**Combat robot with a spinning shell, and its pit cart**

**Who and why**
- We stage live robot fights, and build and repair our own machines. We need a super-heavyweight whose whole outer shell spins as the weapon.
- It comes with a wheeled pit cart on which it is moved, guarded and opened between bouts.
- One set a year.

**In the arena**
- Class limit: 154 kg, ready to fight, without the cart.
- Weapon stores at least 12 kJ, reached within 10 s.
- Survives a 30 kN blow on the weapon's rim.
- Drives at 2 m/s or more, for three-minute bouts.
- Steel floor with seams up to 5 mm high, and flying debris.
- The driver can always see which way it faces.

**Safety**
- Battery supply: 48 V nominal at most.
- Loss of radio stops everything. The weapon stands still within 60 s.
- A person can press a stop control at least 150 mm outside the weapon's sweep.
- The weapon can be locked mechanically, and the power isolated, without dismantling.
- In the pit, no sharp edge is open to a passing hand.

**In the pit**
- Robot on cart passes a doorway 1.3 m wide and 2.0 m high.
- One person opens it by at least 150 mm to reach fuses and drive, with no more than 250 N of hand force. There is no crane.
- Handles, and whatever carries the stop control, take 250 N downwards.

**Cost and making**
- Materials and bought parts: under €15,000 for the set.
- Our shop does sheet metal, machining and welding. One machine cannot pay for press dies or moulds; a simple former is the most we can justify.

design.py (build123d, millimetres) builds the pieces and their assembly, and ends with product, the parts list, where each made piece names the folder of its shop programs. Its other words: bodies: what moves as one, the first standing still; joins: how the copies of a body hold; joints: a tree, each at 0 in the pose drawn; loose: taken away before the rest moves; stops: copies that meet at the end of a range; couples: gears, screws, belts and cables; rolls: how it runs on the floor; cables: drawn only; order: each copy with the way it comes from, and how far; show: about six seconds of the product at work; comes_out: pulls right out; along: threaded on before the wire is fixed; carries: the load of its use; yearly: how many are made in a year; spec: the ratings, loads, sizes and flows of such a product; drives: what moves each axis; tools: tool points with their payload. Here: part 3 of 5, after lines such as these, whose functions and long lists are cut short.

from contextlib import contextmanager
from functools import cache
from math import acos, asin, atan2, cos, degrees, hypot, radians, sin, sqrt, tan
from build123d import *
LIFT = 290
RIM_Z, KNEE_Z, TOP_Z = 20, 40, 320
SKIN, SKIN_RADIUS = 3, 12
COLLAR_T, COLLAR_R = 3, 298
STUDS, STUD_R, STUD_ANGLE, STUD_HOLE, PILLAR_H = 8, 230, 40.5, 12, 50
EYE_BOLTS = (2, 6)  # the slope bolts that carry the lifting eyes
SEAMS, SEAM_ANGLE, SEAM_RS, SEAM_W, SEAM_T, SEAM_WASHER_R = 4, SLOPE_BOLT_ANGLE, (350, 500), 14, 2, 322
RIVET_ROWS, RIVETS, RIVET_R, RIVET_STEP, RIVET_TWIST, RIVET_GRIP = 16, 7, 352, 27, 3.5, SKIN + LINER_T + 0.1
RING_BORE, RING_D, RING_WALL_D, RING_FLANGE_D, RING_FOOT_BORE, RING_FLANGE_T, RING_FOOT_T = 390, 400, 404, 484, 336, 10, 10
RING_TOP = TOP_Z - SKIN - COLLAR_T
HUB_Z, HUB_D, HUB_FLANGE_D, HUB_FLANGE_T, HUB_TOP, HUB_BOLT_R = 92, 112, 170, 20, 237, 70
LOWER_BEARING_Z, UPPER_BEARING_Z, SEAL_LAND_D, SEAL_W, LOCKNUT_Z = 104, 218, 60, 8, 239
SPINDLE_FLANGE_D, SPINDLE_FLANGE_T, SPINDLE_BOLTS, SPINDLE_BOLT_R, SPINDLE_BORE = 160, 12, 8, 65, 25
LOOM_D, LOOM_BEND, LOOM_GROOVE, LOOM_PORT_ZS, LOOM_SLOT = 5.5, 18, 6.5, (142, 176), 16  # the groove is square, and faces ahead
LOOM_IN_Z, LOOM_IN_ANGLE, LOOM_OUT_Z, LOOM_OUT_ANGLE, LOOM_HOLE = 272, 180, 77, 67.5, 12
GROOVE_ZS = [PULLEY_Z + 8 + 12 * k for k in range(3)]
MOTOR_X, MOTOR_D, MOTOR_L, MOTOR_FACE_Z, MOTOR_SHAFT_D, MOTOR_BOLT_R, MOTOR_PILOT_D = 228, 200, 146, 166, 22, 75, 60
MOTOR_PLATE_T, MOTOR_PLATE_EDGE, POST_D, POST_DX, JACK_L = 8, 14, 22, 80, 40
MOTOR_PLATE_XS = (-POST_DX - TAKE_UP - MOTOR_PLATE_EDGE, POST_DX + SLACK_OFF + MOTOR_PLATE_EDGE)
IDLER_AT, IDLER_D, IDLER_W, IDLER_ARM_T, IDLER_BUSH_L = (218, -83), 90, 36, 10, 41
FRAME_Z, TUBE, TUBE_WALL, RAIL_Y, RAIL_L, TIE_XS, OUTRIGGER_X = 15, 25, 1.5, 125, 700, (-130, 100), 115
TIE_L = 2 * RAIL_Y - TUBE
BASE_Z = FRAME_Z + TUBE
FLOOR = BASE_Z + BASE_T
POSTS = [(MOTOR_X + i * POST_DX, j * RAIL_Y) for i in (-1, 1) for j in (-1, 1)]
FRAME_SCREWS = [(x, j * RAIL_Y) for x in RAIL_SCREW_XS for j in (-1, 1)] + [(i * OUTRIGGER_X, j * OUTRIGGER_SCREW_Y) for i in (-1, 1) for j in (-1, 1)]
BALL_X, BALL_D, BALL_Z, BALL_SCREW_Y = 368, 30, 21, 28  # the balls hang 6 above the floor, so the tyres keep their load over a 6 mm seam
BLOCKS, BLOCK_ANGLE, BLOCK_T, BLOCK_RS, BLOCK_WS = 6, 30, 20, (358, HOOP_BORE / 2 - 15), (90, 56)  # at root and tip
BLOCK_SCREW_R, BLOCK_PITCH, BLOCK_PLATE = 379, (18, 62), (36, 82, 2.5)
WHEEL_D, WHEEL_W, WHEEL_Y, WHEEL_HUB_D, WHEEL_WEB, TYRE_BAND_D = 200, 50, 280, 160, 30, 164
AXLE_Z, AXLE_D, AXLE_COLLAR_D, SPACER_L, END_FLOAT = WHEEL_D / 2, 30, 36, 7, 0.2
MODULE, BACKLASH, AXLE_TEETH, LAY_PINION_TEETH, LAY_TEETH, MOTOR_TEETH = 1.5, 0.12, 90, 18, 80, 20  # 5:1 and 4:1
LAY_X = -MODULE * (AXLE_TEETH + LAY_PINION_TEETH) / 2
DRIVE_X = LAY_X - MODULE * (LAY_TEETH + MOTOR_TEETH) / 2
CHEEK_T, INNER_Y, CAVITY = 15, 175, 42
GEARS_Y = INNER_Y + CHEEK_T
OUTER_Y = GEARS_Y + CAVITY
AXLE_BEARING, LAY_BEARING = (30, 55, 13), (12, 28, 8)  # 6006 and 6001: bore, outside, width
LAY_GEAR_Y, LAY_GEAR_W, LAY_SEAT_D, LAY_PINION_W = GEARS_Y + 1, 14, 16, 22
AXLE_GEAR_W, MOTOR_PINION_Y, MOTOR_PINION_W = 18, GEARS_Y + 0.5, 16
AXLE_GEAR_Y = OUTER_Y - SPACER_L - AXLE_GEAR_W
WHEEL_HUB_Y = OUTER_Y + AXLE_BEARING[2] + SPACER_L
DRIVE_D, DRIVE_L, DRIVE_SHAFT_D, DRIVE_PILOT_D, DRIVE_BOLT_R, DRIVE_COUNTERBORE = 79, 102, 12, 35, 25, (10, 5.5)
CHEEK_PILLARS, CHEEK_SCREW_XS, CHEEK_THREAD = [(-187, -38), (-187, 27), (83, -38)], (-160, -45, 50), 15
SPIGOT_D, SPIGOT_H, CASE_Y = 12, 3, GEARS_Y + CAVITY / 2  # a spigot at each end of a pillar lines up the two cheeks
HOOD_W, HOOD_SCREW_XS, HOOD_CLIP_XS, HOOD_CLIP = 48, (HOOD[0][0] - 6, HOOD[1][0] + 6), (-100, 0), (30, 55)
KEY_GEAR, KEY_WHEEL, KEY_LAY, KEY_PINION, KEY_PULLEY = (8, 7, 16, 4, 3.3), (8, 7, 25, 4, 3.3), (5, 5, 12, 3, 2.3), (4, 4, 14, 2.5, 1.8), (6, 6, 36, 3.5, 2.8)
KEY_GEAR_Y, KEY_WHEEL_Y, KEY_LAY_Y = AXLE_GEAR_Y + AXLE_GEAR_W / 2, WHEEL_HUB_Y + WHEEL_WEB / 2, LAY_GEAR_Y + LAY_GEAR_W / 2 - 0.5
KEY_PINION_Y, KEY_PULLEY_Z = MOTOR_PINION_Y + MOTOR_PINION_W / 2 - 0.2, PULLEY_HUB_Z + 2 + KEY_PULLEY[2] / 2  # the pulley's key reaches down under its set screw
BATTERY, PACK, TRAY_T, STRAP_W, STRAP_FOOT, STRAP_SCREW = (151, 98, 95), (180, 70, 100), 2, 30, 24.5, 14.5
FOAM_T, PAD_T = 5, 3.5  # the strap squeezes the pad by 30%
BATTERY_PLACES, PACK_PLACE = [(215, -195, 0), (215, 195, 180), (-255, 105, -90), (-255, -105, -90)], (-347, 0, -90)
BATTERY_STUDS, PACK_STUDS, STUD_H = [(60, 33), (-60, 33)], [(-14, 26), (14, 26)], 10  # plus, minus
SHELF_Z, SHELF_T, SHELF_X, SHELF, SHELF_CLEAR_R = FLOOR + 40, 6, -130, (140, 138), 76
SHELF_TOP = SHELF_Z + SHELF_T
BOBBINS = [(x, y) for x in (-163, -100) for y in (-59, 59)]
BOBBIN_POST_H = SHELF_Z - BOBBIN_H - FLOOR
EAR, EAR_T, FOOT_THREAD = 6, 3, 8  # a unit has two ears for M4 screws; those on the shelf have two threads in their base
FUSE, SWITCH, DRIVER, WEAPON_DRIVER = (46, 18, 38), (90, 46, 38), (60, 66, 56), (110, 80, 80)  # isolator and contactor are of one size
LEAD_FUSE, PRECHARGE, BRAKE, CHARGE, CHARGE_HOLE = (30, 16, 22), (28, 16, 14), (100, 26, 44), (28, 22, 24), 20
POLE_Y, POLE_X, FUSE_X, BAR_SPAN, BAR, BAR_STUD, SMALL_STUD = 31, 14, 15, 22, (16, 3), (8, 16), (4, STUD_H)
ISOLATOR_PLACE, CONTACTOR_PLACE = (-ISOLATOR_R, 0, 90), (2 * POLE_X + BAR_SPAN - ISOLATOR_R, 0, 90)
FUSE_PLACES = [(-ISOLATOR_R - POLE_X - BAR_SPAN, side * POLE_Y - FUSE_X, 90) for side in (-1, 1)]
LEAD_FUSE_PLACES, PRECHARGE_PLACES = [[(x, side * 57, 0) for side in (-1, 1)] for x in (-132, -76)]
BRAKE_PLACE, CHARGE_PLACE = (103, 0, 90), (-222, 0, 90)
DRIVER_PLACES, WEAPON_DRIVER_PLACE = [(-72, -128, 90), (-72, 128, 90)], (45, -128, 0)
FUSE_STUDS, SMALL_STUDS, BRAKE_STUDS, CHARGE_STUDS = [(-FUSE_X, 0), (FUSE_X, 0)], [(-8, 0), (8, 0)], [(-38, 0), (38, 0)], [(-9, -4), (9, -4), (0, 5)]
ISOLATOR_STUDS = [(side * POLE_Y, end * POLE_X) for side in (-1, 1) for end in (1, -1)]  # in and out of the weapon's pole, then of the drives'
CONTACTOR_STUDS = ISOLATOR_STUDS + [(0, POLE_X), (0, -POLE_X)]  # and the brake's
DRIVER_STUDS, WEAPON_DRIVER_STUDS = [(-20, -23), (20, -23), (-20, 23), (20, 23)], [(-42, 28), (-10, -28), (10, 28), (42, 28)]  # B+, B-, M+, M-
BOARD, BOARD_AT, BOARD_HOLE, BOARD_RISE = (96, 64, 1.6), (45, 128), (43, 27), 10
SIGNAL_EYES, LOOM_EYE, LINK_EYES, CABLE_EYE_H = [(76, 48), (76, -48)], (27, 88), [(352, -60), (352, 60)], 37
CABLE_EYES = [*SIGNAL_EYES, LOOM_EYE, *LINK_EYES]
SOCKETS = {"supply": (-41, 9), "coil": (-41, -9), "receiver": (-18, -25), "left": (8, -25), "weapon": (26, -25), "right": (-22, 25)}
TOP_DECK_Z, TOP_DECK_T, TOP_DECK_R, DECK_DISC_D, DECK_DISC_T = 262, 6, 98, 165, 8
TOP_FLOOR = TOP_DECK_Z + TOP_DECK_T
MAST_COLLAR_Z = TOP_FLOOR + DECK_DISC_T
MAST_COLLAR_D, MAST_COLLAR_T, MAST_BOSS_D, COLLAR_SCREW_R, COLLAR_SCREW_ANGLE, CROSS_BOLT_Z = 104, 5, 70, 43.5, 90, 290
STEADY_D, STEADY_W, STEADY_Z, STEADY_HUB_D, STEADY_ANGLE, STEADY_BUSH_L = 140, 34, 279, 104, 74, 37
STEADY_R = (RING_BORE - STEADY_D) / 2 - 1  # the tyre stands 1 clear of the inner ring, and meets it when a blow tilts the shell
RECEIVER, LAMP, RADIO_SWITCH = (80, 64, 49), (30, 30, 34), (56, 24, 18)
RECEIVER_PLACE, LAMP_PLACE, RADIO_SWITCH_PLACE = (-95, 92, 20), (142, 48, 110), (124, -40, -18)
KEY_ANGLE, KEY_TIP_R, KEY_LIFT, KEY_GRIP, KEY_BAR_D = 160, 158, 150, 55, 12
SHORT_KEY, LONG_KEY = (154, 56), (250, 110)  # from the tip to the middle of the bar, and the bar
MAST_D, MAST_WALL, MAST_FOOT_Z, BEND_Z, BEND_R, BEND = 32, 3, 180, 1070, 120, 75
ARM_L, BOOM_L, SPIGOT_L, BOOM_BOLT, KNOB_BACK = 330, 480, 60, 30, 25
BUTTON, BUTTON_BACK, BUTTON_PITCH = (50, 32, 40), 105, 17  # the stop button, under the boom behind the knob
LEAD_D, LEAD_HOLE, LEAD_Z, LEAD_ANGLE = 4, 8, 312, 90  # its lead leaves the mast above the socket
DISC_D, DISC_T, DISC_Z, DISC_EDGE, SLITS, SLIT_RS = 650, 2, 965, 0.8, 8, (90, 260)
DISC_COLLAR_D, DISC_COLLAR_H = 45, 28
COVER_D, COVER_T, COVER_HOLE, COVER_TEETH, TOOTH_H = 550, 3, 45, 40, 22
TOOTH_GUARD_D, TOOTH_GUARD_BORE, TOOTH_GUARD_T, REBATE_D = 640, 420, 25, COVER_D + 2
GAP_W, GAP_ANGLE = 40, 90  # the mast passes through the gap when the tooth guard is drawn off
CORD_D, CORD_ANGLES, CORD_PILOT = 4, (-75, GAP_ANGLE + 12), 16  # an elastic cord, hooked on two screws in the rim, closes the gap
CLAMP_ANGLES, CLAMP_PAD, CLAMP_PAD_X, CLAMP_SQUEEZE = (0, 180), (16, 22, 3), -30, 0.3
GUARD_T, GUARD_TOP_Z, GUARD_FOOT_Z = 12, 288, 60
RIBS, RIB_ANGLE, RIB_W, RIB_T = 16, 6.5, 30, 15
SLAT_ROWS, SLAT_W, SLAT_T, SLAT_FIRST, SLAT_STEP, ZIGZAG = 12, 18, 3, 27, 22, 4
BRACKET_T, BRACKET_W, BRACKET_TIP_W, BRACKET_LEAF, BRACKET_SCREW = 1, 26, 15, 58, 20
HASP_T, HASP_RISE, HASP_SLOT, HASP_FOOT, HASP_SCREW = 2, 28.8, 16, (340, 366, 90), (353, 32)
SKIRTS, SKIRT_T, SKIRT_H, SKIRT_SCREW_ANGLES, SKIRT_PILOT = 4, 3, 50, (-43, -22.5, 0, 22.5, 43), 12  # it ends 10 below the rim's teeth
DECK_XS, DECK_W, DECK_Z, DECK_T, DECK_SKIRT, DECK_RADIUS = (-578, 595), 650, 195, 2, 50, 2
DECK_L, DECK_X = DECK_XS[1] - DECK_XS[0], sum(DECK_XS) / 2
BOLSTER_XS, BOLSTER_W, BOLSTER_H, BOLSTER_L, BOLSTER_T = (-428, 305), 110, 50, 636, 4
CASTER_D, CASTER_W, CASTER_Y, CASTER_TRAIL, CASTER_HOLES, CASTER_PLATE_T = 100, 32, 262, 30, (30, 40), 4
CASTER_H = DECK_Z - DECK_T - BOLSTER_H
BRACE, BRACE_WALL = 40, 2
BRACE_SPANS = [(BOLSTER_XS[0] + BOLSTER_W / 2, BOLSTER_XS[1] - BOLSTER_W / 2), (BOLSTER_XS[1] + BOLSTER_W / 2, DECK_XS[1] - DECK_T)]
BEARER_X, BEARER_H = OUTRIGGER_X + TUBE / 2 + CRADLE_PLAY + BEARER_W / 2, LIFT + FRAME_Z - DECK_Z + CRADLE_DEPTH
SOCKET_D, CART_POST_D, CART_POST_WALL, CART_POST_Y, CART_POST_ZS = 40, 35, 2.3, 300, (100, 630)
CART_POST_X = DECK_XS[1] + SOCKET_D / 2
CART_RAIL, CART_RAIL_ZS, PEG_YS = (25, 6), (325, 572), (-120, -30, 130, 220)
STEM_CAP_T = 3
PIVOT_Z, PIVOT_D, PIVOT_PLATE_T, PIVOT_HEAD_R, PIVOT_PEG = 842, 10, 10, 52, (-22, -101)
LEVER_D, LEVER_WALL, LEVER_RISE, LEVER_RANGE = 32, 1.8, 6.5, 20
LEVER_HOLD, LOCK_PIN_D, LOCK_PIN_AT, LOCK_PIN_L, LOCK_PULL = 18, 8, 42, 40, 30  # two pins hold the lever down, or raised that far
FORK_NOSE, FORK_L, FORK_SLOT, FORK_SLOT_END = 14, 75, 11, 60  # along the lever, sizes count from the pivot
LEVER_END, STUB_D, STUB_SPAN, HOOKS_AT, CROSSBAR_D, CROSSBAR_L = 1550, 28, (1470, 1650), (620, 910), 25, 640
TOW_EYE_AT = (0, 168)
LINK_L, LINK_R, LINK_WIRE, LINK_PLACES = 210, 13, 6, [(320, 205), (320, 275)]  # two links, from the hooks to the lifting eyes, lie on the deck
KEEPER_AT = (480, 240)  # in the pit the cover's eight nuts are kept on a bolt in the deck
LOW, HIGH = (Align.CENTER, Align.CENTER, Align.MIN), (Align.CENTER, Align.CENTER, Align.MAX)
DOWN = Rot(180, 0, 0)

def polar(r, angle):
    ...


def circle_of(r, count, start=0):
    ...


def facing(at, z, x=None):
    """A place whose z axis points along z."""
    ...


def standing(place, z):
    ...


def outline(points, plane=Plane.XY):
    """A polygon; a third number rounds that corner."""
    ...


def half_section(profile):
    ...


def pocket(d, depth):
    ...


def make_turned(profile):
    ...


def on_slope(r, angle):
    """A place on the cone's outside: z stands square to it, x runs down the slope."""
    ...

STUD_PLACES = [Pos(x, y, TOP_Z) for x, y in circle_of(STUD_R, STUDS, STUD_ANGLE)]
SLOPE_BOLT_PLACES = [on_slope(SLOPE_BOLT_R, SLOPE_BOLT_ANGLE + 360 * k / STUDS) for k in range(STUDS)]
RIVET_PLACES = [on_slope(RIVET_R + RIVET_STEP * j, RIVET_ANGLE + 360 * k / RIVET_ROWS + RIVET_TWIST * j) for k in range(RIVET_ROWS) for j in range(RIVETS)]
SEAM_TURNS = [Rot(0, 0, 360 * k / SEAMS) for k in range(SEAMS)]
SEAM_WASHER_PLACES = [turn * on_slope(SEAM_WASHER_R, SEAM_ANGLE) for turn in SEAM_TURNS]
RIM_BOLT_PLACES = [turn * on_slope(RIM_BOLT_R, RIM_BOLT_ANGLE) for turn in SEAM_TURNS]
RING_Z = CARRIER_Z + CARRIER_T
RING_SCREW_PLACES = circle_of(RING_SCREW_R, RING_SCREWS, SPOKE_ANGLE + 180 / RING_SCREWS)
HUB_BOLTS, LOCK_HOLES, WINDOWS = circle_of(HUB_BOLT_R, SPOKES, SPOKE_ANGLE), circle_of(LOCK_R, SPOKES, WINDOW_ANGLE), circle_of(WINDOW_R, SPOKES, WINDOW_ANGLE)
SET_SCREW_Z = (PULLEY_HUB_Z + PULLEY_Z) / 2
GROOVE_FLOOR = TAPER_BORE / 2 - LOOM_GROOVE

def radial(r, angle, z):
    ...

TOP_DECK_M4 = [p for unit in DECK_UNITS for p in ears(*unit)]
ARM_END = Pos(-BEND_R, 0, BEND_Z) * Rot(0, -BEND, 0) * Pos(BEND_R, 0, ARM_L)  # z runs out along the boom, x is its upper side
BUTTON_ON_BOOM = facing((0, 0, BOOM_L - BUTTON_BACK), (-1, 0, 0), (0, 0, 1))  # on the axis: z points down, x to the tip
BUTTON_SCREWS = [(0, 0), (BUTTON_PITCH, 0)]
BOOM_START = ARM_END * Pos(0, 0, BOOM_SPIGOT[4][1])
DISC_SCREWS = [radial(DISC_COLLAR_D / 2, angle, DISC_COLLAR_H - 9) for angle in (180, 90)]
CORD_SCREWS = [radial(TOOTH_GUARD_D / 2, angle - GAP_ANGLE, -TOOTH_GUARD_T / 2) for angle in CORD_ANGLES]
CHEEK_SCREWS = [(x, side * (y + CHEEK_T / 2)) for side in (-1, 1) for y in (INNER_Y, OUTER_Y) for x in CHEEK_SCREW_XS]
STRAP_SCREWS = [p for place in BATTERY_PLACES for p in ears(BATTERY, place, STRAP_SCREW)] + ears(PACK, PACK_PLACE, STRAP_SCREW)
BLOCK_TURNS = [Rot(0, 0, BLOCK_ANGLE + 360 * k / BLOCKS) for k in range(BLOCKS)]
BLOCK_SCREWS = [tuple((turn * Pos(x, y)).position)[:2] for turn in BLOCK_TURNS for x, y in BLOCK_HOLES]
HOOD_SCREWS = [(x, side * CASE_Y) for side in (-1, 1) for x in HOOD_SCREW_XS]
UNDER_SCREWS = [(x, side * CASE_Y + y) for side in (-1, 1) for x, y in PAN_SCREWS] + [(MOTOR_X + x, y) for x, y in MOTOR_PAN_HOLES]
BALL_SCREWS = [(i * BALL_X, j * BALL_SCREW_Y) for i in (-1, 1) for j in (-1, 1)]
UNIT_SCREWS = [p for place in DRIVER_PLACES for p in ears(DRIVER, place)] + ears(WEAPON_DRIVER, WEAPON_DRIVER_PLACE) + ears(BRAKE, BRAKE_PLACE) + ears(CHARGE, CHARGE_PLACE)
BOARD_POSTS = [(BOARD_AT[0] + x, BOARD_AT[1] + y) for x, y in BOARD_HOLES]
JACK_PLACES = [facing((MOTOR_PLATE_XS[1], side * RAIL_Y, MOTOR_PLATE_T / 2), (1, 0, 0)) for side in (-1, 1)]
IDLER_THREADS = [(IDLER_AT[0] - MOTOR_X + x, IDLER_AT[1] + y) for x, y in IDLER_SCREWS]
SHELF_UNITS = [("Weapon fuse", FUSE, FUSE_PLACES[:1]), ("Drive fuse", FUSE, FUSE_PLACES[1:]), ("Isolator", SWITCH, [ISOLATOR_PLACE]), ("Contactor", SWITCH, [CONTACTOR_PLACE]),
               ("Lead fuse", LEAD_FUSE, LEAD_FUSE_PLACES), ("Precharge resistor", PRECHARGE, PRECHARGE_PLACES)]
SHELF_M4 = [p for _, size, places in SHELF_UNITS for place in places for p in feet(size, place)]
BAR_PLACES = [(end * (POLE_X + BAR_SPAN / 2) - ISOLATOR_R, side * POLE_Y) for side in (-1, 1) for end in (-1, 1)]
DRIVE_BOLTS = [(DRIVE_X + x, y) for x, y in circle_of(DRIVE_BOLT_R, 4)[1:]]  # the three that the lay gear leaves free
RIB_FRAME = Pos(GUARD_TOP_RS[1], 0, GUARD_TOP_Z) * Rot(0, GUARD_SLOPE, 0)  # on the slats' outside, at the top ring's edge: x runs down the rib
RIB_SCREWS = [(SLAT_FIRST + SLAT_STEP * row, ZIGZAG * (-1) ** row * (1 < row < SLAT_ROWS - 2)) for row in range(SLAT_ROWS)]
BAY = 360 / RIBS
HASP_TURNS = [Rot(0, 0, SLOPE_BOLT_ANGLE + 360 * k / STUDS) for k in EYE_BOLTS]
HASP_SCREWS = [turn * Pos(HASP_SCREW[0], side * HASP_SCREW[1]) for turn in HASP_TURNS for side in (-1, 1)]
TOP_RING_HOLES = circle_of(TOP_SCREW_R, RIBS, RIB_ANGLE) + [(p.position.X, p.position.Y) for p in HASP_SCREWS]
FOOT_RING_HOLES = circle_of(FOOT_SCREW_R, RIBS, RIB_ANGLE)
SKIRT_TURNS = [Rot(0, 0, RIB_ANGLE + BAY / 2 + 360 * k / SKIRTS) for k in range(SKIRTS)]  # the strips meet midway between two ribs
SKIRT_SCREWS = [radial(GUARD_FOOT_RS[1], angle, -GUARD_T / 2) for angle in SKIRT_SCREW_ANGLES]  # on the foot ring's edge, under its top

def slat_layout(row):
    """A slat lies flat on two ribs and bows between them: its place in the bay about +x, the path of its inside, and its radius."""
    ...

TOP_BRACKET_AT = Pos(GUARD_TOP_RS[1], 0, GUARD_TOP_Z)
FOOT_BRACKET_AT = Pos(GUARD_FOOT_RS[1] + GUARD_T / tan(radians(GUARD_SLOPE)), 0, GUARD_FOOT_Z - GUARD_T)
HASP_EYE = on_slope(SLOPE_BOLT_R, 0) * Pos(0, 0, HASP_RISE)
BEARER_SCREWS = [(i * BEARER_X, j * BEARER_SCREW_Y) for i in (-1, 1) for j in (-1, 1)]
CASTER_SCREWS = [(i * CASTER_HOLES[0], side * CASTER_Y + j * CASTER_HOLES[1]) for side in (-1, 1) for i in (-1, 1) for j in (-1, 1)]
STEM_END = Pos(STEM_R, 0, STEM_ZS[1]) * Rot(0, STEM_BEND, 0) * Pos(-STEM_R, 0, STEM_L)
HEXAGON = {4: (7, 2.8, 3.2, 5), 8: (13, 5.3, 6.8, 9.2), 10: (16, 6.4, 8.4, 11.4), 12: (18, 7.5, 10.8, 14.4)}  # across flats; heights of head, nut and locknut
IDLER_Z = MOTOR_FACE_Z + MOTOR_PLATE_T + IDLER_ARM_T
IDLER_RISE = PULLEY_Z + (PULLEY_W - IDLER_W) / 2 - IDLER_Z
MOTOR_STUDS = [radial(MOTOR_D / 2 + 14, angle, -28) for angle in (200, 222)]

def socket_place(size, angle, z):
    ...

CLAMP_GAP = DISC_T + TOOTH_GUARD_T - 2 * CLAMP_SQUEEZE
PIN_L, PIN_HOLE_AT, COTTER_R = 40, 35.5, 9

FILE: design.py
def make_pivot_pin():
    """A clevis pin; its head bears on z = 0."""
    with BuildPart() as part:
        revolve(half_section([(0, -PIN_L), (PIVOT_D, -PIN_L, 1), (PIVOT_D, 0), (14, 0), (14, 4, 1), (0, 4)]), Axis.Z)
        with Locations(radial(0, 0, -PIN_HOLE_AT)):
            Hole(1.6, PIVOT_D)
    return part.part


def make_ring_cotter():
    with BuildPart() as part:
        Torus(COTTER_R, 0.7)
    return part.part


def make_lock_pin():
    return make_turned([(0, -LOCK_PIN_L), (LOCK_PIN_D, -LOCK_PIN_L, 1), (LOCK_PIN_D, 0), (14, 0), (14, 4), (10, 7), (10, 15), (20, 18), (20, 22, 1), (7, 22), (7, 26, 1), (0, 26)])


def make_lifting_link():
    with BuildPart() as part:
        with BuildLine() as path:
            stem = Line((-LINK_L / 2, 0), (LINK_L / 2, 0))
            JernArc(stem @ 1, stem % 1, LINK_R, 200)
            crook = JernArc(stem @ 0, -(stem % 0), LINK_R, 200)
        with BuildSketch(Plane(origin=crook @ 1, z_dir=crook % 1)):
            Circle(LINK_WIRE / 2)
        sweep(path=path.line)
    return part.part


def make_caster_plate(swivel):
    """Hangs under z = 0; a swivel caster's carries the king pin."""
    with BuildPart() as part:
        with BuildSketch():
            RectangleRounded(2 * CASTER_HOLES[0] + 22, 2 * CASTER_HOLES[1] + 22, 8)
        extrude(amount=-CASTER_PLATE_T)
        with GridLocations(2 * CASTER_HOLES[0], 2 * CASTER_HOLES[1], 2, 2):
            Hole(4.5)
        if swivel:
            revolve(half_section([(0, 0), (64, 0), (64, -12), (16, -12), (16, -22.2), (26, -22.2), (26, -26), (0, -26)]), Axis.Z)
        else:
            add(make_caster_fork(0, -CASTER_PLATE_T))
    return part.part


def make_caster_fork(trail, top):
    axle, gap = CASTER_D / 2 - CASTER_H, CASTER_W + 6
    with BuildPart() as part:
        extrude(outline([(-26, top), (26, top), (20 - trail, axle - 18, 14), (-20 - trail, axle - 18, 14)], Plane.XZ), gap / 2 + 3, both=True)
        with Locations((0, 0, top - 10)):
            Box(200, gap, 200, align=HIGH, mode=Mode.SUBTRACT)
        with Locations(facing((-trail, 0, axle), (0, 1, 0))):
            Cylinder(6, gap + 14)
        if trail:
            with Locations((0, 0, top)):
                Cylinder(32, 10, align=HIGH)
                pocket(16.2, 10)
    return part.part


def make_caster_core():
    return make_turned([(12.2, -CASTER_W / 2 - 2.7), (26, -CASTER_W / 2 - 2.7), (30, -10), (64, -10), (72, -CASTER_W / 2), (72, CASTER_W / 2), (64, 10), (30, 10), (26, CASTER_W / 2 + 2.7), (12.2, CASTER_W / 2 + 2.7)])


# ================================================================ Where each copy goes, in the order of assembly

PLACES, BODIES, JOINS, ORDER = {}, {"frame": []}, [], []
BENCH = [ORDER]
ROBOT = Pos(0, 0, LIFT)
UP, BELOW = (0, 0, 1), (0, 0, -1)


def way(place, sign=1):
    return tuple(round(sign * v, 6) + 0.0 for v in place.z_axis.direction)


def copy(name, place, body="frame"):
    PLACES.setdefault(name, []).append(place)
    BODIES.setdefault(body, []).append(f"{name}-{len(PLACES[name])}")
    return BODIES[body][-1]


def step(names, source, travel, **more):
    BENCH[-1].append({"put": list(names), "from": source, "travel": travel, **more} if BENCH[-1] else {"put": list(names)})
    return names


def put(name, places, body="frame", source=None, travel=60, on=ROBOT):
    """Places copies of a piece and lists their steps. Without a source, each comes in along its own z axis."""
    names, batches = [], {}
    for place in places:
        names.append(copy(name, on * place, body))
        batches.setdefault(source or way(on * place), []).append(names[-1])
    for direction, batch in batches.items():
        step(batch, direction, travel)
    return names


def put_unit(parts, source, travel=60, on=ROBOT):
    """The parts (name, place, body) of one bought unit go in together."""
    return step([copy(name, on * place, body) for name, place, body in parts], source, travel)


def join(how, firsts, seconds):
    JOINS.extend([a, b, how] for a in firsts for b in seconds)


@contextmanager
def aside(group):
    BENCH.append([])
    yield
    ORDER.append({"group": group, "steps": BENCH.pop()})


def bring(group, source, travel):
    step(["@" + group], source, travel)


def on_top(points, z):
    return [Pos(x, y, z) for x, y in points]


def from_below(points, z):
    return [Pos(x, y, z) * DOWN for x, y in points]


def keyed(key, shaft, z):
    return facing((shaft / 2 - key[3], 0, z), (1, 0, 0), UP)


HERE, FLOOR_LEVEL = [Location()], Location()

# ---- Wheel drives
DRIVE_FRAMES = {side: facing((0, 0, AXLE_Z), (0, sign, 0), (1, 0, 0)) for side, sign in (("left", -1), ("right", 1))}
LAY_TURN = 180 / LAY_PINION_TEETH  # a gap of each pinion faces a tooth of its gear
MOTOR_TURN = 180 / MOTOR_TEETH - (LAY_TURN % (360 / LAY_TEETH)) * LAY_TEETH / MOTOR_TEETH
for side, frame in DRIVE_FRAMES.items():
    wheel, layshaft, rotor = (f"{side} {body}" for body in ("wheel", "layshaft", "rotor"))
    at, outward, inward = ROBOT * frame, way(frame), way(frame, -1)
    lay_at, rotor_at = at * Pos(LAY_X, 0) * Rot(0, 0, LAY_TURN), at * Pos(DRIVE_X, 0) * Rot(0, 0, MOTOR_TURN)
    pillars = CHEEK_PILLARS if side == "left" else [(x, -y) for x, y in CHEEK_PILLARS]

    def press_bearings(shaft, name, size, x, body):
        """The bearings are tight on their shaft only, and slide into the cheeks with it."""
        for y, source in ((GEARS_Y - size[2], inward), (OUTER_Y, outward)):
            join("press", put_unit([(f"{name} outer", Pos(x, 0, y), "frame"), (f"{name} inner", Pos(x, 0, y), body)], source, 70, at)[1:], shaft)

    with aside(layshaft):
        shaft = put("Layshaft", HERE, layshaft, on=lay_at)
        put("Key 5x5x12", [keyed(KEY_LAY, LAY_SEAT_D, KEY_LAY_Y)], layshaft, on=lay_at)
        join("press", put("Lay gear", [Pos(0, 0, LAY_GEAR_Y)], layshaft, inward, on=lay_at), shaft)
        press_bearings(shaft, "Lay bearing", LAY_BEARING, LAY_X, layshaft)
    with aside(f"{side} axle"):
        axle = put("Axle", HERE, wheel, on=at)
        put("Key 8x7x16", [keyed(KEY_GEAR, AXLE_D, KEY_GEAR_Y)], wheel, on=at)
        put("Axle gear", [Pos(0, 0, AXLE_GEAR_Y)], wheel, travel=100, on=at)
        put("Axle spacer", [Pos(0, 0, OUTER_Y - SPACER_L)], wheel, travel=80, on=at)
        press_bearings(axle, "Axle bearing", AXLE_BEARING, 0, wheel)
    with aside(f"{side} gears"):
        bring(layshaft, UP, 60)
        bring(f"{side} axle", (1, 0, 0), 60)
    with aside(f"{side} motor"):
        upright = Rot(0, 0, 90 if side == "left" else -90)
        put_unit([("Drive motor", at * Pos(DRIVE_X, 0, INNER_Y) * upright, "frame"), ("Drive rotor", rotor_at * Pos(0, 0, INNER_Y), rotor)], inward, on=FLOOR_LEVEL)
        put("Key 4x4x14", [keyed(KEY_PINION, DRIVE_SHAFT_D, KEY_PINION_Y)], rotor, travel=20, on=rotor_at)
        put("Motor pinion", [Pos(0, 0, MOTOR_PINION_Y)], rotor, on=rotor_at)
        put("Wide washer M5", [Pos(0, 0, MOTOR_PINION_Y + MOTOR_PINION_W)], rotor, on=rotor_at)
        put("Cap screw M5x12", [Pos(0, 0, MOTOR_PINION_Y + MOTOR_PINION_W + 1.2)], rotor, on=rotor_at)
    with aside(wheel):
        join("press", put("Wheel hub", HERE, wheel, on=at), put_unit([(name, Pos(0, 0, WHEEL_Y), wheel) for name in ("Tyre band", "Tyre")], outward, 80, at)[:1])
    with aside(f"{side} drive"):
        put(f"{side.title()} inner cheek", [Pos(0, 0, GEARS_Y)], on=at)
        bring(f"{side} gears", outward, 100)
        put("Gearbox pillar", on_top(pillars, GEARS_Y), on=at)
        put(f"{side.title()} outer cheek", [Pos(0, 0, OUTER_Y)], travel=90, on=at)
        put("Button screw M8x70", on_top(pillars, OUTER_Y + CHEEK_T), travel=90, on=at)
        bring(f"{side} motor", inward, 60)
        put("Cap screw M5x20", on_top(DRIVE_BOLTS, GEARS_Y - DRIVE_COUNTERBORE[1]), travel=90, on=at)
        put("Axle spacer", [Pos(0, 0, WHEEL_HUB_Y - SPACER_L)], wheel, on=at)
        put("Key 8x7x25", [keyed(KEY_WHEEL, AXLE_D, KEY_WHEEL_Y)], wheel, on=at)
        bring(wheel, outward, 80)
        put("Axle washer", [Pos(0, 0, WHEEL_HUB_Y + WHEEL_WEB)], wheel, on=at)
        put("Cap screw M10x20", [Pos(0, 0, WHEEL_HUB_Y + WHEEL_WEB + 3)], wheel, on=at)

# ---- Weapon motor, hub, switch shelf
with aside("weapon motor"):
    at = ROBOT * Pos(MOTOR_X, 0)
    put_unit([("Weapon motor", Pos(0, 0, MOTOR_FACE_Z), "frame"), ("Weapon rotor", Pos(0, 0, MOTOR_FACE_Z), "weapon rotor")], UP, on=at)
    put("Motor plate", [Pos(0, 0, MOTOR_FACE_Z)], travel=80, on=at)
    put("Button screw M10x20", on_top(circle_of(MOTOR_BOLT_R, 4, 45), MOTOR_FACE_Z + MOTOR_PLATE_T), on=at)
    put("Key 6x6x36", [keyed(KEY_PULLEY, MOTOR_SHAFT_D, KEY_PULLEY_Z)], "weapon rotor", on=at)
    put("Motor pulley", HERE, "weapon rotor", on=at)
    put("Set screw M6x8", [radial(MOTOR_SHAFT_D / 2 - KEY_PULLEY[3] + KEY_PULLEY[1] + 8, 0, SET_SCREW_Z)], "weapon rotor", on=at)

with aside("idler"):
    at = ROBOT * Pos(*IDLER_AT, IDLER_Z)
    put("Idler arm", [Pos(0, 0, -IDLER_ARM_T)], on=at)
    put_unit([("Idler bush", Location(), "frame"), ("Idler roller", Pos(0, 0, IDLER_RISE), "idler")], UP, on=at)
    put("Bolt M10x50", [Pos(0, 0, IDLER_BUSH_L)], on=at)

with aside("hub"):
    hub = put("Hub", HERE, "shell")
    for bearing, seal in ((Pos(0, 0, LOWER_BEARING_Z), Pos(0, 0, HUB_Z)), (Pos(0, 0, UPPER_BEARING_Z) * DOWN, Pos(0, 0, HUB_TOP) * DOWN)):
        cup, _ = put_unit([("Taper cup", bearing, "shell"), ("Taper cone", bearing, "frame")], way(bearing, -1))
        join("press", [cup, *put("Lip seal", [seal], "shell", way(seal, -1))], hub)
    put("Shell pulley", HERE, "shell")
    put("Carrier", HERE, "shell")
    put("Washer M12", on_top(HUB_BOLTS, RING_Z), "shell")
    put("Bolt M12x60", on_top(HUB_BOLTS, RING_Z + 2.5), "shell", travel=80)

with aside("switch shelf"):
    put("Switch shelf", [Pos(SHELF_X, 0, SHELF_Z)])
    for name, _, places in SHELF_UNITS:
        put(name, [standing(place, SHELF_TOP) for place in places])
    put("Cap screw M4x12", from_below(SHELF_M4, SHELF_Z))
    put("Bus bar", on_top(BAR_PLACES, SHELF_TOP + SWITCH[2]))
    put("Nut M8", on_top([(x + end * BAR_SPAN / 2, y) for x, y in BAR_PLACES for end in (-1, 1)], SHELF_TOP + SWITCH[2] + BAR[1]))

# ---- Shell and top deck
with aside("inner ring"):
    put("Inner ring", HERE, "shell")
    put("Bolt M10x100", [place * Pos(0, 0, RING_TOP - RING_FLANGE_T - TOP_Z) * DOWN for place in STUD_PLACES], "shell", travel=120)

with aside("shell"):
    cone = put("Cone", HERE, "shell")
    join("weld", put("Rim hoop", [Pos(0, 0, RIM_Z)], "shell", BELOW), cone)  # fillet welds, inside and out
    join("weld", put("Seam strip", [turn * on_slope(sum(SEAM_RS) / 2, SEAM_ANGLE) for turn in SEAM_TURNS], "shell", travel=20), cone)  # stitch welds
    put("Top collar", HERE, "shell", BELOW, 350)
    put("Liner", HERE, "shell", BELOW, 350)
    put("Rivet", RIVET_PLACES, "shell", travel=20)  # their inner heads are hammered over after fitting
    lined = Pos(0, 0, -RIVET_GRIP) * DOWN
    put("Seam washer", SEAM_WASHER_PLACES, "shell")
    put("Button screw M10x20", [place * Pos(0, 0, 3) for place in SEAM_WASHER_PLACES], "shell")
    put("Nut M10", [place * lined for place in SEAM_WASHER_PLACES], "shell", travel=30)
    put("Bolt M10x20", [place * lined for place in RIM_BOLT_PLACES], "shell", travel=30)
    put("Bolt M10x50", [place * Pos(0, 0, -SKIN - COLLAR_T - 0.1) * DOWN for place in SLOPE_BOLT_PLACES], "shell", travel=70)
    put("Washer M10", SLOPE_BOLT_PLACES + RIM_BOLT_PLACES, "shell")
    put("Nut M10", [place * Pos(0, 0, 2) for place in SLOPE_BOLT_PLACES + RIM_BOLT_PLACES], "shell")
    put("Nut M10", [SLOPE_BOLT_PLACES[k] * Pos(0, 0, HASP_RISE - HEXAGON[10][2]) for k in EYE_BOLTS], "shell")

STEADY_AT = polar(STEADY_R, STEADY_ANGLE)

with aside("top deck"):
    put("Top deck", [Pos(0, 0, TOP_DECK_Z)])
    put("Deck disc", [Pos(0, 0, TOP_FLOOR)])
    put("Mast collar", HERE)
    put("Cap screw M6x20", on_top(circle_of(COLLAR_SCREW_R, 3, COLLAR_SCREW_ANGLE), MAST_COLLAR_Z + MAST_COLLAR_T))
    for name, place in (("Receiver", RECEIVER_PLACE), ("Live lamp", LAMP_PLACE), ("Radio switch", RADIO_SWITCH_PLACE)):
        put(name, [standing(place, TOP_FLOOR)])
    put("Cap screw M4x10", on_top(TOP_DECK_M4, TOP_FLOOR + EAR_T))
    middle = Pos(*STEADY_AT, STEADY_Z + STEADY_W / 2)
    put_unit([("Steady bush", Pos(*STEADY_AT, TOP_FLOOR), "frame"), ("Steady hub", middle, "steady wheel"), ("Steady tyre", middle, "steady wheel")], UP)
    put("Bolt M10x60", on_top([STEADY_AT], TOP_FLOOR + STEADY_BUSH_L), travel=80)
    put("Locknut M10", from_below([STEADY_AT], TOP_DECK_Z))

# ---- The robot, on the bench
with aside("robot"):
    level = FRAME_Z + TUBE / 2
    rails = put("Frame rail", [Pos(0, side * RAIL_Y, level) for side in (-1, 1)])
    join("weld", put("Frame tie", [Pos(x, 0, level) * Rot(0, 0, 90) for x in TIE_XS]), rails)  # MIG fillets
    ends = []
    for rail, side in zip(rails, (-1, 1)):
        for sign in (-1, 1):
            outrigger = put("Outrigger", [Pos(sign * OUTRIGGER_X, 2 * side * RAIL_Y, level) * Rot(0, 0, 90 * side)])
            join("weld", outrigger, [rail])
            ends += [([rail], facing((sign * RAIL_L / 2, side * RAIL_Y, level), (sign, 0, 0), UP)),
                     (outrigger, facing((sign * OUTRIGGER_X, side * (2 * RAIL_Y + TIE_L / 2), level), (0, side, 0), UP))]
    for tube, place in ends:
        join("press", put("Frame plug", [place], travel=20), tube)
    put("Base plate", [Pos(0, 0, BASE_Z)])
    put("Button screw M6x10", from_below(FRAME_SCREWS, BASE_Z - TUBE_WALL))
    spindle = put("Spindle", HERE)
    join("press", put("Loom bush", [radial(SEAL_LAND_D / 2 - 6, LOOM_OUT_ANGLE, LOOM_OUT_Z)], travel=15), spindle)
    put("Bolt M12x40", on_top(circle_of(SPINDLE_BOLT_R, SPINDLE_BOLTS), FLOOR + SPINDLE_FLANGE_T), travel=300)
    put("Locknut M12", from_below(circle_of(SPINDLE_BOLT_R, SPINDLE_BOLTS), BASE_Z))
    for name, x in (("front ball", -BALL_X), ("rear ball", BALL_X)):
        put_unit([("Ball caster", Pos(x, 0, BASE_Z), "frame"), ("Caster ball", Pos(x, 0, BALL_Z), name)], BELOW)
    put("Cap screw M5x10", from_below(BALL_SCREWS, BASE_Z - 4))
    for side in DRIVE_FRAMES:
        bring(f"{side} drive", UP, 320)
    put("Cap screw M8x20", from_below(CHEEK_SCREWS, BASE_Z))
    put("Gear hood", [Pos(0, side * CASE_Y, AXLE_Z) for side in (-1, 1)], travel=160)
    put("Cap screw M4x10", on_top(HOOD_SCREWS, FLOOR + EAR_T), travel=160)
    put("Gear pan", [Pos(0, side * CASE_Y, BASE_Z) for side in (-1, 1)], source=BELOW)
    put("Motor pan", [Pos(MOTOR_X, 0, BASE_Z)], source=BELOW)
    put("Cap screw M4x10", from_below(UNDER_SCREWS, BASE_Z - EAR_T))
    put("Motor post", on_top(POSTS, FLOOR))
    put("Button screw M8x25", from_below(POSTS, BASE_Z - TUBE_WALL), travel=70)
    bring("weapon motor", UP, 300)
    put("Washer M8", on_top(POSTS, MOTOR_FACE_Z + MOTOR_PLATE_T))
    put("Bolt M8x25", on_top(POSTS, MOTOR_FACE_Z + MOTOR_PLATE_T + 1.6))
    jacks = [Pos(MOTOR_X, 0, MOTOR_FACE_Z) * place for place in JACK_PLACES]
    put("Nut M4", jacks, travel=20)
    put("Bolt M4x40", [place * Pos(0, 0, POST_DX + 4 + JACK_L - MOTOR_PLATE_XS[1]) for place in jacks], travel=40)
    put("Guard block", [turn * Pos(0, 0, BASE_Z - BLOCK_T) for turn in BLOCK_TURNS], source=BELOW)
    put("Block plate", [turn * Pos(BLOCK_SCREW_R, 0, BASE_Z - BLOCK_T) * DOWN for turn in BLOCK_TURNS])
    put("Button screw M8x30", from_below(BLOCK_SCREWS, BASE_Z - BLOCK_T - BLOCK_PLATE[2]))
    put("Drive controller", [standing(place, FLOOR) for place in DRIVER_PLACES], travel=200)
    for name, place in (("Weapon controller", WEAPON_DRIVER_PLACE), ("Brake resistor", BRAKE_PLACE), ("Charge socket", CHARGE_PLACE)):
        put(name, [standing(place, FLOOR)], travel=200)
    put("Cap screw M4x10", on_top(UNIT_SCREWS, FLOOR + EAR_T), travel=200)
    for kind, name, places in (("Battery", "Battery", BATTERY_PLACES), ("Pack", "Drive pack", [PACK_PLACE])):
        trays = put(f"{kind} tray", [standing(place, FLOOR) * Rot(0, 0, 90) for place in places], travel=200)
        pads = put(f"{kind} pad", [standing(place, FLOOR + TRAY_T) for place in places], travel=200)
        JOINS.extend([pad, tray, "glue"] for pad, tray in zip(pads, trays))
        put(name, [standing(place, FLOOR + TRAY_T + PAD_T) for place in places], travel=200)
        put(f"{kind} strap", [standing(place, FLOOR + TRAY_T) for place in places], travel=200)
    put("Cap screw M6x10", on_top(STRAP_SCREWS, FLOOR + 2 * TRAY_T), travel=200)
    put("Bobbin post", on_top(BOBBINS, FLOOR), travel=200)
    put("Cap screw M6x20", from_below(BOBBINS, BASE_Z))
    put("Bobbin", on_top(BOBBINS, FLOOR + BOBBIN_POST_H), travel=200)
    bring("switch shelf", UP, 250)
    put("Cap screw M6x12", on_top(BOBBINS, SHELF_TOP), travel=150)
    put("Cable eye", on_top(CABLE_EYES, FLOOR), travel=200)
    put("Board post", on_top(BOARD_POSTS, FLOOR), travel=200)
    put("Control board", [Pos(*BOARD_AT, FLOOR + BOARD_RISE)], travel=200)
    put("Cap screw M3x6", on_top(BOARD_POSTS, FLOOR + BOARD_RISE + BOARD[2]), travel=200)
    bring("hub", UP, 250)
    put("Seal sleeve", HERE, travel=110)
    put("Bearing nut", [Pos(0, 0, LOCKNUT_Z)], travel=90)
    for z in GROOVE_ZS:
        BENCH[-1].append({"put": [copy("Belt", ROBOT * Pos(0, 0, z))], "in_place": "threaded"})
    bring("idler", (0, -1, 0), 100)
    put("Button screw M8x20", on_top([(MOTOR_X + x, y) for x, y in IDLER_THREADS], IDLER_Z), travel=100)
    bring("inner ring", UP, 130)
    put("Button screw M8x20", on_top(RING_SCREW_PLACES, RING_Z + RING_FOOT_T), "shell", travel=130)
    bring("top deck", UP, 180)
    put("Set screw M6x16", [radial(GROOVE_FLOOR + 16, LOOM_IN_ANGLE, CROSS_BOLT_Z)], travel=30)
    bring("shell", UP, 400)
    put("Pillar nut", STUD_PLACES, "shell", travel=120)

# ---- Lattice guard
RIB_TURNS = [Rot(0, 0, RIB_ANGLE + BAY * k) for k in range(RIBS)]
with aside("guard"):
    put("Guard foot ring", [Pos(0, 0, GUARD_FOOT_Z)], "shell")
    put("Guard rib", [turn * RIB_FRAME for turn in RIB_TURNS], "shell", UP)
    put("Guard top ring", [Pos(0, 0, GUARD_TOP_Z)], "shell")
    for row in range(SLAT_ROWS):  # the rows of neighbouring bays alternate
        put(f"Slat row {row + 1}", [turn * Rot(0, 0, BAY / 2) * slat_layout(row)[0] for turn in RIB_TURNS[(row + 1) % 2::2]], "shell", travel=30)
    put("Top bracket", [turn * TOP_BRACKET_AT for turn in RIB_TURNS], "shell", UP)
    for turn in SKIRT_TURNS:  # before the foot brackets, which slide into its notches
        put("Guard skirt", [turn * Pos(0, 0, GUARD_FOOT_Z)], "shell", way(turn * Rot(0, 90, 0)))
        put("Pan screw 2.9x13", [turn * Pos(0, 0, GUARD_FOOT_Z) * place * Pos(0, 0, SKIRT_T) for place in SKIRT_SCREWS], "shell", travel=30)
    for turn in RIB_TURNS:
        put("Foot bracket", [turn * FOOT_BRACKET_AT], "shell", way(turn * Rot(0, 90, 0)))
        put("Pan screw 2.9x13", [turn * RIB_FRAME * Pos(x, y, BRACKET_T * (y == 0)) for x, y in RIB_SCREWS], "shell", travel=30)
    put("Pan screw 2.9x9.5", on_top(TOP_RING_HOLES[:RIBS], GUARD_TOP_Z + BRACKET_T) + from_below(FOOT_RING_HOLES, GUARD_FOOT_Z - GUARD_T - BRACKET_T), "shell", travel=30)
    put("Hasp", HASP_TURNS, "shell", UP)
    put("Pan screw 2.9x9.5", [place * Pos(0, 0, GUARD_TOP_Z + HASP_T) for place in HASP_SCREWS], "shell")

# ---- Mast
with aside("boom"):
    boom = put("Boom", [BOOM_START])
    join("weld", boom, put("Boom spigot", [ARM_END], source=way(ARM_END, -1)))  # TIG, all round
    join("press", put("Boom plug", [BOOM_START * Pos(0, 0, BOOM_L)], travel=20), boom)
    tip = BOOM_START * Pos(0, 0, BOOM_L - KNOB_BACK)
    put("Tip knob", [tip * radial(MAST_D / 2, 180, 0)])
    put("Bolt M10x50", [tip * radial(MAST_D / 2, 0, 0)], travel=70)
    put("Stop button", [BOOM_START * BUTTON_ON_BOOM])
    put("Cap screw M4x40", from_below(BUTTON_SCREWS, -MAST_D / 2), on=ROBOT * BOOM_START * BUTTON_ON_BOOM)
with aside("tooth guard"):
    at = ROBOT * Pos(0, 0, DISC_Z) * Rot(0, 0, GAP_ANGLE)
    tooth_guard = put("Tooth guard", HERE, on=at)
    put("Pan screw 2.9x19", [place * Pos(0, 0, CORD_D + 1) for place in CORD_SCREWS], travel=30, on=at)
with aside("mast disc"):
    disc = put("Mast disc", [Pos(0, 0, DISC_Z)])
    join("weld", put("Disc collar", [Pos(0, 0, DISC_Z + DISC_T)]), disc)  # TIG, all round
with aside("mast"):
    mast = put("Mast", HERE)
    bring("mast disc", BELOW, DISC_Z)
    put("Set screw M6x8", [Pos(0, 0, DISC_Z + DISC_T) * place * Pos(0, 0, MAST_D / 2 + 8 - DISC_COLLAR_D / 2) for place in DISC_SCREWS], travel=30)
    cover = put("Toothed cover", [Pos(0, 0, DISC_Z - COVER_T)], source=BELOW, travel=DISC_Z)
    join("press", put("Mast bush", [radial(MAST_D / 2 - MAST_WALL - 0.5, LEAD_ANGLE, LEAD_Z)], travel=15), mast)
    BENCH[-1].append({"put": ["@tooth guard"], "path": [[0, 0, -10], [0, -TOOTH_GUARD_D, 0]]})
    for angle in CLAMP_ANGLES:
        grip = Rot(0, 0, angle) * Pos(DISC_D / 2, 0, DISC_Z + (DISC_T - TOOTH_GUARD_T) / 2)
        jaws = [("Spring clamp pad", grip * turn * Pos(CLAMP_PAD_X, 0, CLAMP_GAP / 2), "frame") for turn in (Location(), DOWN)]
        _, upper, lower = put_unit([("Spring clamp", grip, "frame"), *jaws], way(Rot(0, 0, angle) * Rot(0, 90, 0)))
        join("clamp", [upper], disc)
        join("clamp", [lower], tooth_guard)
    join("rests", cover, tooth_guard)
    bring("boom", way(ARM_END), 100)
    put("Bolt M8x45", [ARM_END * radial(MAST_D / 2, 90, -BOOM_BOLT)])
    put("Locknut M8", [ARM_END * radial(MAST_D / 2, -90, -BOOM_BOLT)])

# ---- Lever
PIVOT = Pos(CART_POST_X, 0, PIVOT_Z)
LEVER = PIVOT * Rot(0, LEVER_RISE - 90, 0)  # z runs along the tubes, x is their upper side
ARMS = [LEVER * Pos(0, side * CART_POST_Y) for side in (-1, 1)]
with aside("lever"):
    across = LEVER * facing(((STUB_D + CROSSBAR_D) / 2, -CROSSBAR_L / 2, STUB_SPAN[1] - 15), (0, 1, 0))
    bar, forks, stubs = put("Crossbar", HERE, "lever", on=across), [], []
    for arm in ARMS:
        stub = put("Lever stub", [Pos(0, 0, STUB_SPAN[0])], "lever", BELOW, on=arm)
        tube = put("Lever tube", [Pos(0, 0, FORK_L)], "lever", way(arm, -1), 120, arm)
        forks += put("Lever fork", HERE, "lever", way(arm, -1), 80, arm)
        join("weld", stub, bar + tube)  # MIG fillets
        join("weld", forks[-1:], tube)
        stubs += stub
    join("press", put("Crossbar plug", [DOWN, Pos(0, 0, CROSSBAR_L)], "lever", travel=20, on=across), bar)
    for arm, stub in zip(ARMS, stubs):
        join("press", put("Stub plug", [Pos(0, 0, STUB_SPAN[1])], "lever", travel=20, on=arm), [stub])
    put("Hook", [arm * facing((-LEVER_D / 2, 0, s), (-1, 0, 0), UP) for arm in ARMS for s in HOOKS_AT], "lever", on=FLOOR_LEVEL)
    put("Locknut M8", [arm * radial(LEVER_D / 2, 0, s) for arm in ARMS for s in HOOKS_AT], "lever", on=FLOOR_LEVEL)

# ---- Cart
CASTERS = {f"{side} {kind} caster": (x, sign * CASTER_Y) for kind, x in zip(("fixed", "swivel"), BOLSTER_XS) for side, sign in (("near", -1), ("far", 1))}
bolsters = []
for k, x in enumerate(BOLSTER_XS, 1):
    with aside(f"bolster {k}"):
        bolsters += put("Bolster", HERE, on=Pos(x, 0, CASTER_H))
        join("weld", put("Weld nut", on_top(CASTER_SCREWS, BOLSTER_T), on=Pos(x, 0, CASTER_H)), bolsters[-1:])
with aside("cart"):
    deck = put("Cart deck", [Pos(DECK_X, 0, DECK_Z)], on=FLOOR_LEVEL)
    for k in (1, 2):
        bring(f"bolster {k}", BELOW, 60)
    join("weld", bolsters, deck)  # stitch welds
    for name, span, between in zip(("Deck stringer", "Socket brace"), BRACE_SPANS, (bolsters, bolsters[1:] + deck)):
        places = [Pos(sum(span) / 2, side * (BOLSTER_L - BRACE) / 2, DECK_Z - DECK_T - DECK_RADIUS - BRACE / 2) for side in (-1, 1)]
        join("weld", put(name, places, source=BELOW, on=FLOOR_LEVEL), between)
    posts = []
    for side in (-1, 1):
        at = Pos(CART_POST_X, side * CART_POST_Y)
        socket = put("Post socket", [Pos(0, 0, DECK_Z - DECK_SKIRT)], source=(1, 0, 0), on=at)
        posts += put("Cart post", [Pos(0, 0, CART_POST_ZS[0])], travel=130, on=at)
        stem = put("Post stem", HERE, travel=140, on=at)
        join("weld", put("Stem cap", [STEM_END * Pos(0, 0, -STEM_CAP_T)], travel=20, on=at), stem)  # ground flush
        plate = put("Pivot plate", [Pos(0, 0, PIVOT_Z) * Rot(90, 0, 0)], source=UP, on=at)
        join("weld", socket, deck + posts[-1:])  # MIG fillets
        join("weld", stem, plate + posts[-1:])
    for name, z in zip(("Lower rail", "Tool rail"), CART_RAIL_ZS):
        join("weld", put(name, [Pos(CART_POST_X, 0, z)], source=(1, 0, 0), on=FLOOR_LEVEL), posts)
    for post, side in zip(posts, (-1, 1)):
        join("press", put("Post plug", from_below([(CART_POST_X, side * CART_POST_Y)], CART_POST_ZS[0]), travel=20, on=FLOOR_LEVEL), [post])
    pegs = put("Button screw M6x25", [facing((CART_POST_X - CART_RAIL[1] / 2, y, CART_RAIL_ZS[1]), (-1, 0, 0)) for y in PEG_YS], on=FLOOR_LEVEL)
    put("Button screw M6x16", [PIVOT * facing((PIVOT_PEG[0], side * CART_POST_Y - PIVOT_PLATE_T / 2, PIVOT_PEG[1]), (0, -1, 0)) for side in (-1, 1)], on=FLOOR_LEVEL)
    for name, (x, y) in CASTERS.items():
        at, swivels = Pos(x, y, CASTER_H), "swivel" in name
        hub_at = facing((-CASTER_TRAIL * swivels, 0, CASTER_D / 2 - CASTER_H), (0, 1, 0))
        kind = "Swivel" if swivels else "Fixed"
        parts = [(f"{kind} caster plate", Location(), "frame"), (f"{kind} caster core", hub_at, name), (f"{kind} caster tread", hub_at, name)]
        put_unit(parts + [("Swivel caster fork", Location(), f"{name} fork")] * swivels, BELOW, on=at)
    put("Button screw M8x16", from_below([(x0 + x, y) for x0 in BOLSTER_XS for x, y in CASTER_SCREWS], CASTER_H - CASTER_PLATE_T), travel=24, on=FLOOR_LEVEL)
    put("Tow eye", [facing((DECK_XS[0], *TOW_EYE_AT), (-1, 0, 0), UP)], on=FLOOR_LEVEL)
    put("Nut M8", [facing((DECK_XS[0] + DECK_T, *TOW_EYE_AT), (1, 0, 0))], travel=30, on=FLOOR_LEVEL)
    bearers = put("Bearer", [Pos(side * BEARER_X, 0, DECK_Z) for side in (-1, 1)], on=FLOOR_LEVEL)
    put("Pan screw 4.8x32", from_below(BEARER_SCREWS, DECK_Z - DECK_T), on=FLOOR_LEVEL)
    put("Bolt M10x100", from_below([KEEPER_AT], DECK_Z - DECK_T), travel=120, on=FLOOR_LEVEL)
    for k in range(STUDS):
        put("Locknut M10", on_top([KEEPER_AT], DECK_Z + k * HEXAGON[10][3]), travel=120, on=FLOOR_LEVEL)
    join("rests", put("Lifting link", on_top(LINK_PLACES, DECK_Z + LINK_WIRE / 2), on=FLOOR_LEVEL), deck)

# ---- All together
ORDER.append({"put": ["@cart"]})
bring("robot", UP, 700)
join("rests", rails, bearers)
bring("guard", UP, 500)
put("Lifting eye", [turn * HASP_EYE * Pos(0, 0, HASP_T) for turn in HASP_TURNS], "shell")
bring("mast", UP, 200)
ORDER.append({"put": [copy("Cap screw M10x70", ROBOT * radial(MAST_BOSS_D / 2, -90, CROSS_BOLT_Z))], "path": [[0, -75, 0], [0, 0, 200]]})
lying = radial(KEY_TIP_R, KEY_ANGLE, TOP_Z + 4)
put_unit([("Isolator key blade", lying, "key"), ("Isolator key handle", lying, "key")], UP)
hanging = Pos(CART_POST_X + (CART_RAIL[1] + KEY_BAR_D) / 2 + 1, sum(PEG_YS[:2]) / 2, CART_RAIL_ZS[1] + 3 + KEY_BAR_D / 2 - LONG_KEY[0]) * Rot(0, 0, 90)
join("rests", put_unit([("Long key blade", hanging, "frame"), ("Long key handle", hanging, "frame")], (1, 0, 0), on=FLOOR_LEVEL)[1:], pegs[:2])
bring("lever", way(LEVER), 1800)
LOCK_PINS = {"near lock pin": ARMS[0] * radial(LEVER_D / 2, -90, LOCK_PIN_AT), "far lock pin": ARMS[1] * radial(LEVER_D / 2, 90, LOCK_PIN_AT)}
COTTERS = {"near cotter": ARMS[0], "far cotter": ARMS[1]}
for cotter, arm in COTTERS.items():
    put("Pivot pin", [facing((0, -LEVER_D / 2, 0), (0, -1, 0), UP)], "lever", on=arm)
    put("Washer M10", [radial(LEVER_D / 2, 90, 0)], "lever", on=arm)
    ORDER.append({"put": [copy("Ring cotter", arm * facing((0.6 - COTTER_R, PIN_HOLE_AT - LEVER_D / 2, 0), (0, 1, 0)), cotter)], "in_place": "opened"})
for name, place in LOCK_PINS.items():
    put("Lock pin", [place], name, on=FLOOR_LEVEL)


# ================================================================ Wiring

def terminals(place, z, size, studs, stud_h=STUD_H):
    return [tuple((standing(place, z) * Pos(x, y, size[2] + stud_h - 3)).position) for x, y in studs]


def plug(size, place, z, angle, height):
    """Two points: in a unit's socket, and straight out of it."""
    socket = standing(place, z) * socket_place(size, angle, height)
    return [tuple(socket.position), tuple((socket * Pos(0, 0, 6)).position)]


def board_plug(name, dy=0):
    x, y, z = BOARD_AT[0] + SOCKETS[name][0], BOARD_AT[1] + SOCKETS[name][1] + dy, FLOOR + BOARD_RISE + BOARD[2]
    return [(x, y, z + 4), (x, y, z + 14)]


def cable(d, colour, *points, body="frame"):
    path = [Vector(p) + Vector(0, 0, LIFT) for p in points]
    legs = [(b - a).normalized() for a, b in zip(path, path[1:])]
    ways = [legs[0], *[(a + b).normalized() for a, b in zip(legs, legs[1:])], legs[-1]]
    return {"d": d, "finish": f"{colour} rubber", "through": [[body, [round(v, 2) for v in p], [round(v, 4) for v in w]] for p, w in zip(path, ways)]}


def in_spindle(r, angle, z):
    return (*polar(r, angle), z)


BLOCKS = [terminals(place, FLOOR + TRAY_T + PAD_T, BATTERY, BATTERY_STUDS) for place in BATTERY_PLACES]
PACK_PLUS, PACK_MINUS = terminals(PACK_PLACE, FLOOR + TRAY_T + PAD_T, PACK, PACK_STUDS)
FUSES = [terminals(place, SHELF_TOP, FUSE, FUSE_STUDS, BAR_STUD[1]) for place in FUSE_PLACES]
SWITCHED = terminals(ISOLATOR_PLACE, SHELF_TOP, SWITCH, ISOLATOR_STUDS, BAR_STUD[1])[1::2]
RELAY = terminals(CONTACTOR_PLACE, SHELF_TOP, SWITCH, CONTACTOR_STUDS, BAR_STUD[1])
LEAD_FUSES = [terminals(place, SHELF_TOP, LEAD_FUSE, SMALL_STUDS) for place in LEAD_FUSE_PLACES]
PRECHARGES = [terminals(place, SHELF_TOP, PRECHARGE, SMALL_STUDS) for place in PRECHARGE_PLACES]
BRAKE_ENDS, CHARGE_POLES = terminals(BRAKE_PLACE, FLOOR, BRAKE, BRAKE_STUDS), terminals(CHARGE_PLACE, FLOOR, CHARGE, CHARGE_STUDS)
LEFT, RIGHT = [terminals(place, FLOOR, DRIVER, DRIVER_STUDS) for place in DRIVER_PLACES]
WEAPON = terminals(WEAPON_DRIVER_PLACE, FLOOR, WEAPON_DRIVER, WEAPON_DRIVER_STUDS)
WEAPON_LEADS = [tuple((Pos(MOTOR_X, 0, MOTOR_FACE_Z) * stud * Pos(0, 0, -3)).position) for stud in MOTOR_STUDS]
DRIVER_SOCKET, WEAPON_SOCKET, COIL_SOCKET, LOOM_SOCKET, LEAD_SOCKET, DECK_SOCKET = (-90, 30), (90, 36), (0, 30), (-90, 13), (-90, 38), (-90, 5)
LOOM_START, LOOM_TAIL = plug(RECEIVER, RECEIVER_PLACE, TOP_FLOOR, *LOOM_SOCKET)
DECK_RUN, EYE_Z, LOOM_X = TOP_FLOOR + 2.5, FLOOR + CABLE_EYE_H, -GROOVE_FLOOR - LOOM_D / 2 - 0.1
CLIPS = [(x, CASE_Y - HOOD_CLIP[0], AXLE_Z + HOOD_CLIP[1]) for x in HOOD_CLIP_XS]
ON_BUTTON = [tuple((BOOM_START * BUTTON_ON_BOOM * Pos(x - BUTTON_PITCH, 0, z)).position) for x, z in ((0, 21), (0, 12), (-2.5, 3.5), (-8.5, -2.5), (-17, -5), (-40, -5))]
IN_MAST = [tuple((ARM_END * Pos(x, 0, s)).position) for x, s in ((6, 120), (6.8, 40), (7, -BOOM_BOLT), (6.8, -SPIGOT_L - 10), (0, 40 - ARM_L), (0, -ARM_L))]
IN_MAST += [(BEND_R * (cos(radians(angle)) - 1), 0, BEND_Z + BEND_R * sin(radians(angle))) for angle in (2 * BEND / 3, BEND / 3, 0)] + [(0, 0, BEND_Z - 40)]

# Weapon rail, 48 V, 250 A limit, 25 mm2: four 12 V blocks in series > 250 A fuse > bar > isolator > bar > contactor > weapon controller > weapon motor, and back.
# Drive rail, 24 V, 2 x 70 A limit, 10 mm2: NiMH pack > 125 A fuse > bar > isolator > bar > contactor > left and right controllers > their motors, and back.
# The two rails share their minus. One turn of the long key opens both poles of the isolator.
# Precharge: 100 ohm lies across each of the contactor's two make poles, so the controllers are charged, and see their sticks at rest, before it closes.
# Brake: the contactor's third pole is closed when it drops, and puts 0.5 ohm across the weapon motor: 85 A at first, and the shell stands in about 30 s.
# Control board: takes 24 V and 48 V from behind the isolator, each through a 3 A fuse on the shelf; gives 5 V, 0.3 A to the receiver.
# Live lamp and the stop button's lamp: fed from either rail through diodes, with no switch or program in between.
# The receiver's four channels come down the spindle to the board, which passes three to the controllers and holds the contactor in by the fourth.
# Stop: the latching button at the boom's tip, 200 outside the teeth, lies in the circuit of the coil (24 V, 0.5 A). It cuts both rails and brakes the shell, however that stands or turns.
# Loss of the radio does the same. The shell is then locked with the short key, and the isolator is turned off with the long one. The radio switch opens the receiver's 5 V.
# Lamp, radio switch and the mast lead's socket are wired from the loom's plug at the receiver. The loom's nine cores go through the spindle's port before they go into their plug.
# Both batteries are charged from below, with the shell on and the isolator off, through a fused socket.
CABLES = [
    cable(10, "red", BLOCKS[0][0], (305, -160, 157), (336, -146, 140), (350, -118, 106), (352, -85, 87), *[(x, y, EYE_Z) for x, y in LINK_EYES],
          (352, 85, 87), (350, 118, 106), (336, 146, 140), (305, 160, 157), BLOCKS[1][1]),
    cable(10, "red", BLOCKS[1][0], (110, 170, 155), (50, CLIPS[1][1], 155), *CLIPS[::-1], (-135, CLIPS[0][1], 155), (-185, 173, 155), BLOCKS[2][1]),
    cable(10, "red", BLOCKS[2][0], BLOCKS[3][1]),
    cable(10, "red", BLOCKS[3][0], (-200, -128, 154), (-190, -92, 149), FUSES[0][0]),
    cable(10, "red", RELAY[1], (-66, -54, 146), (-35, -82, 141), WEAPON[0]),
    cable(10, "black", WEAPON[1], (85, -159, 145), (125, -161, 154), BLOCKS[0][1]),
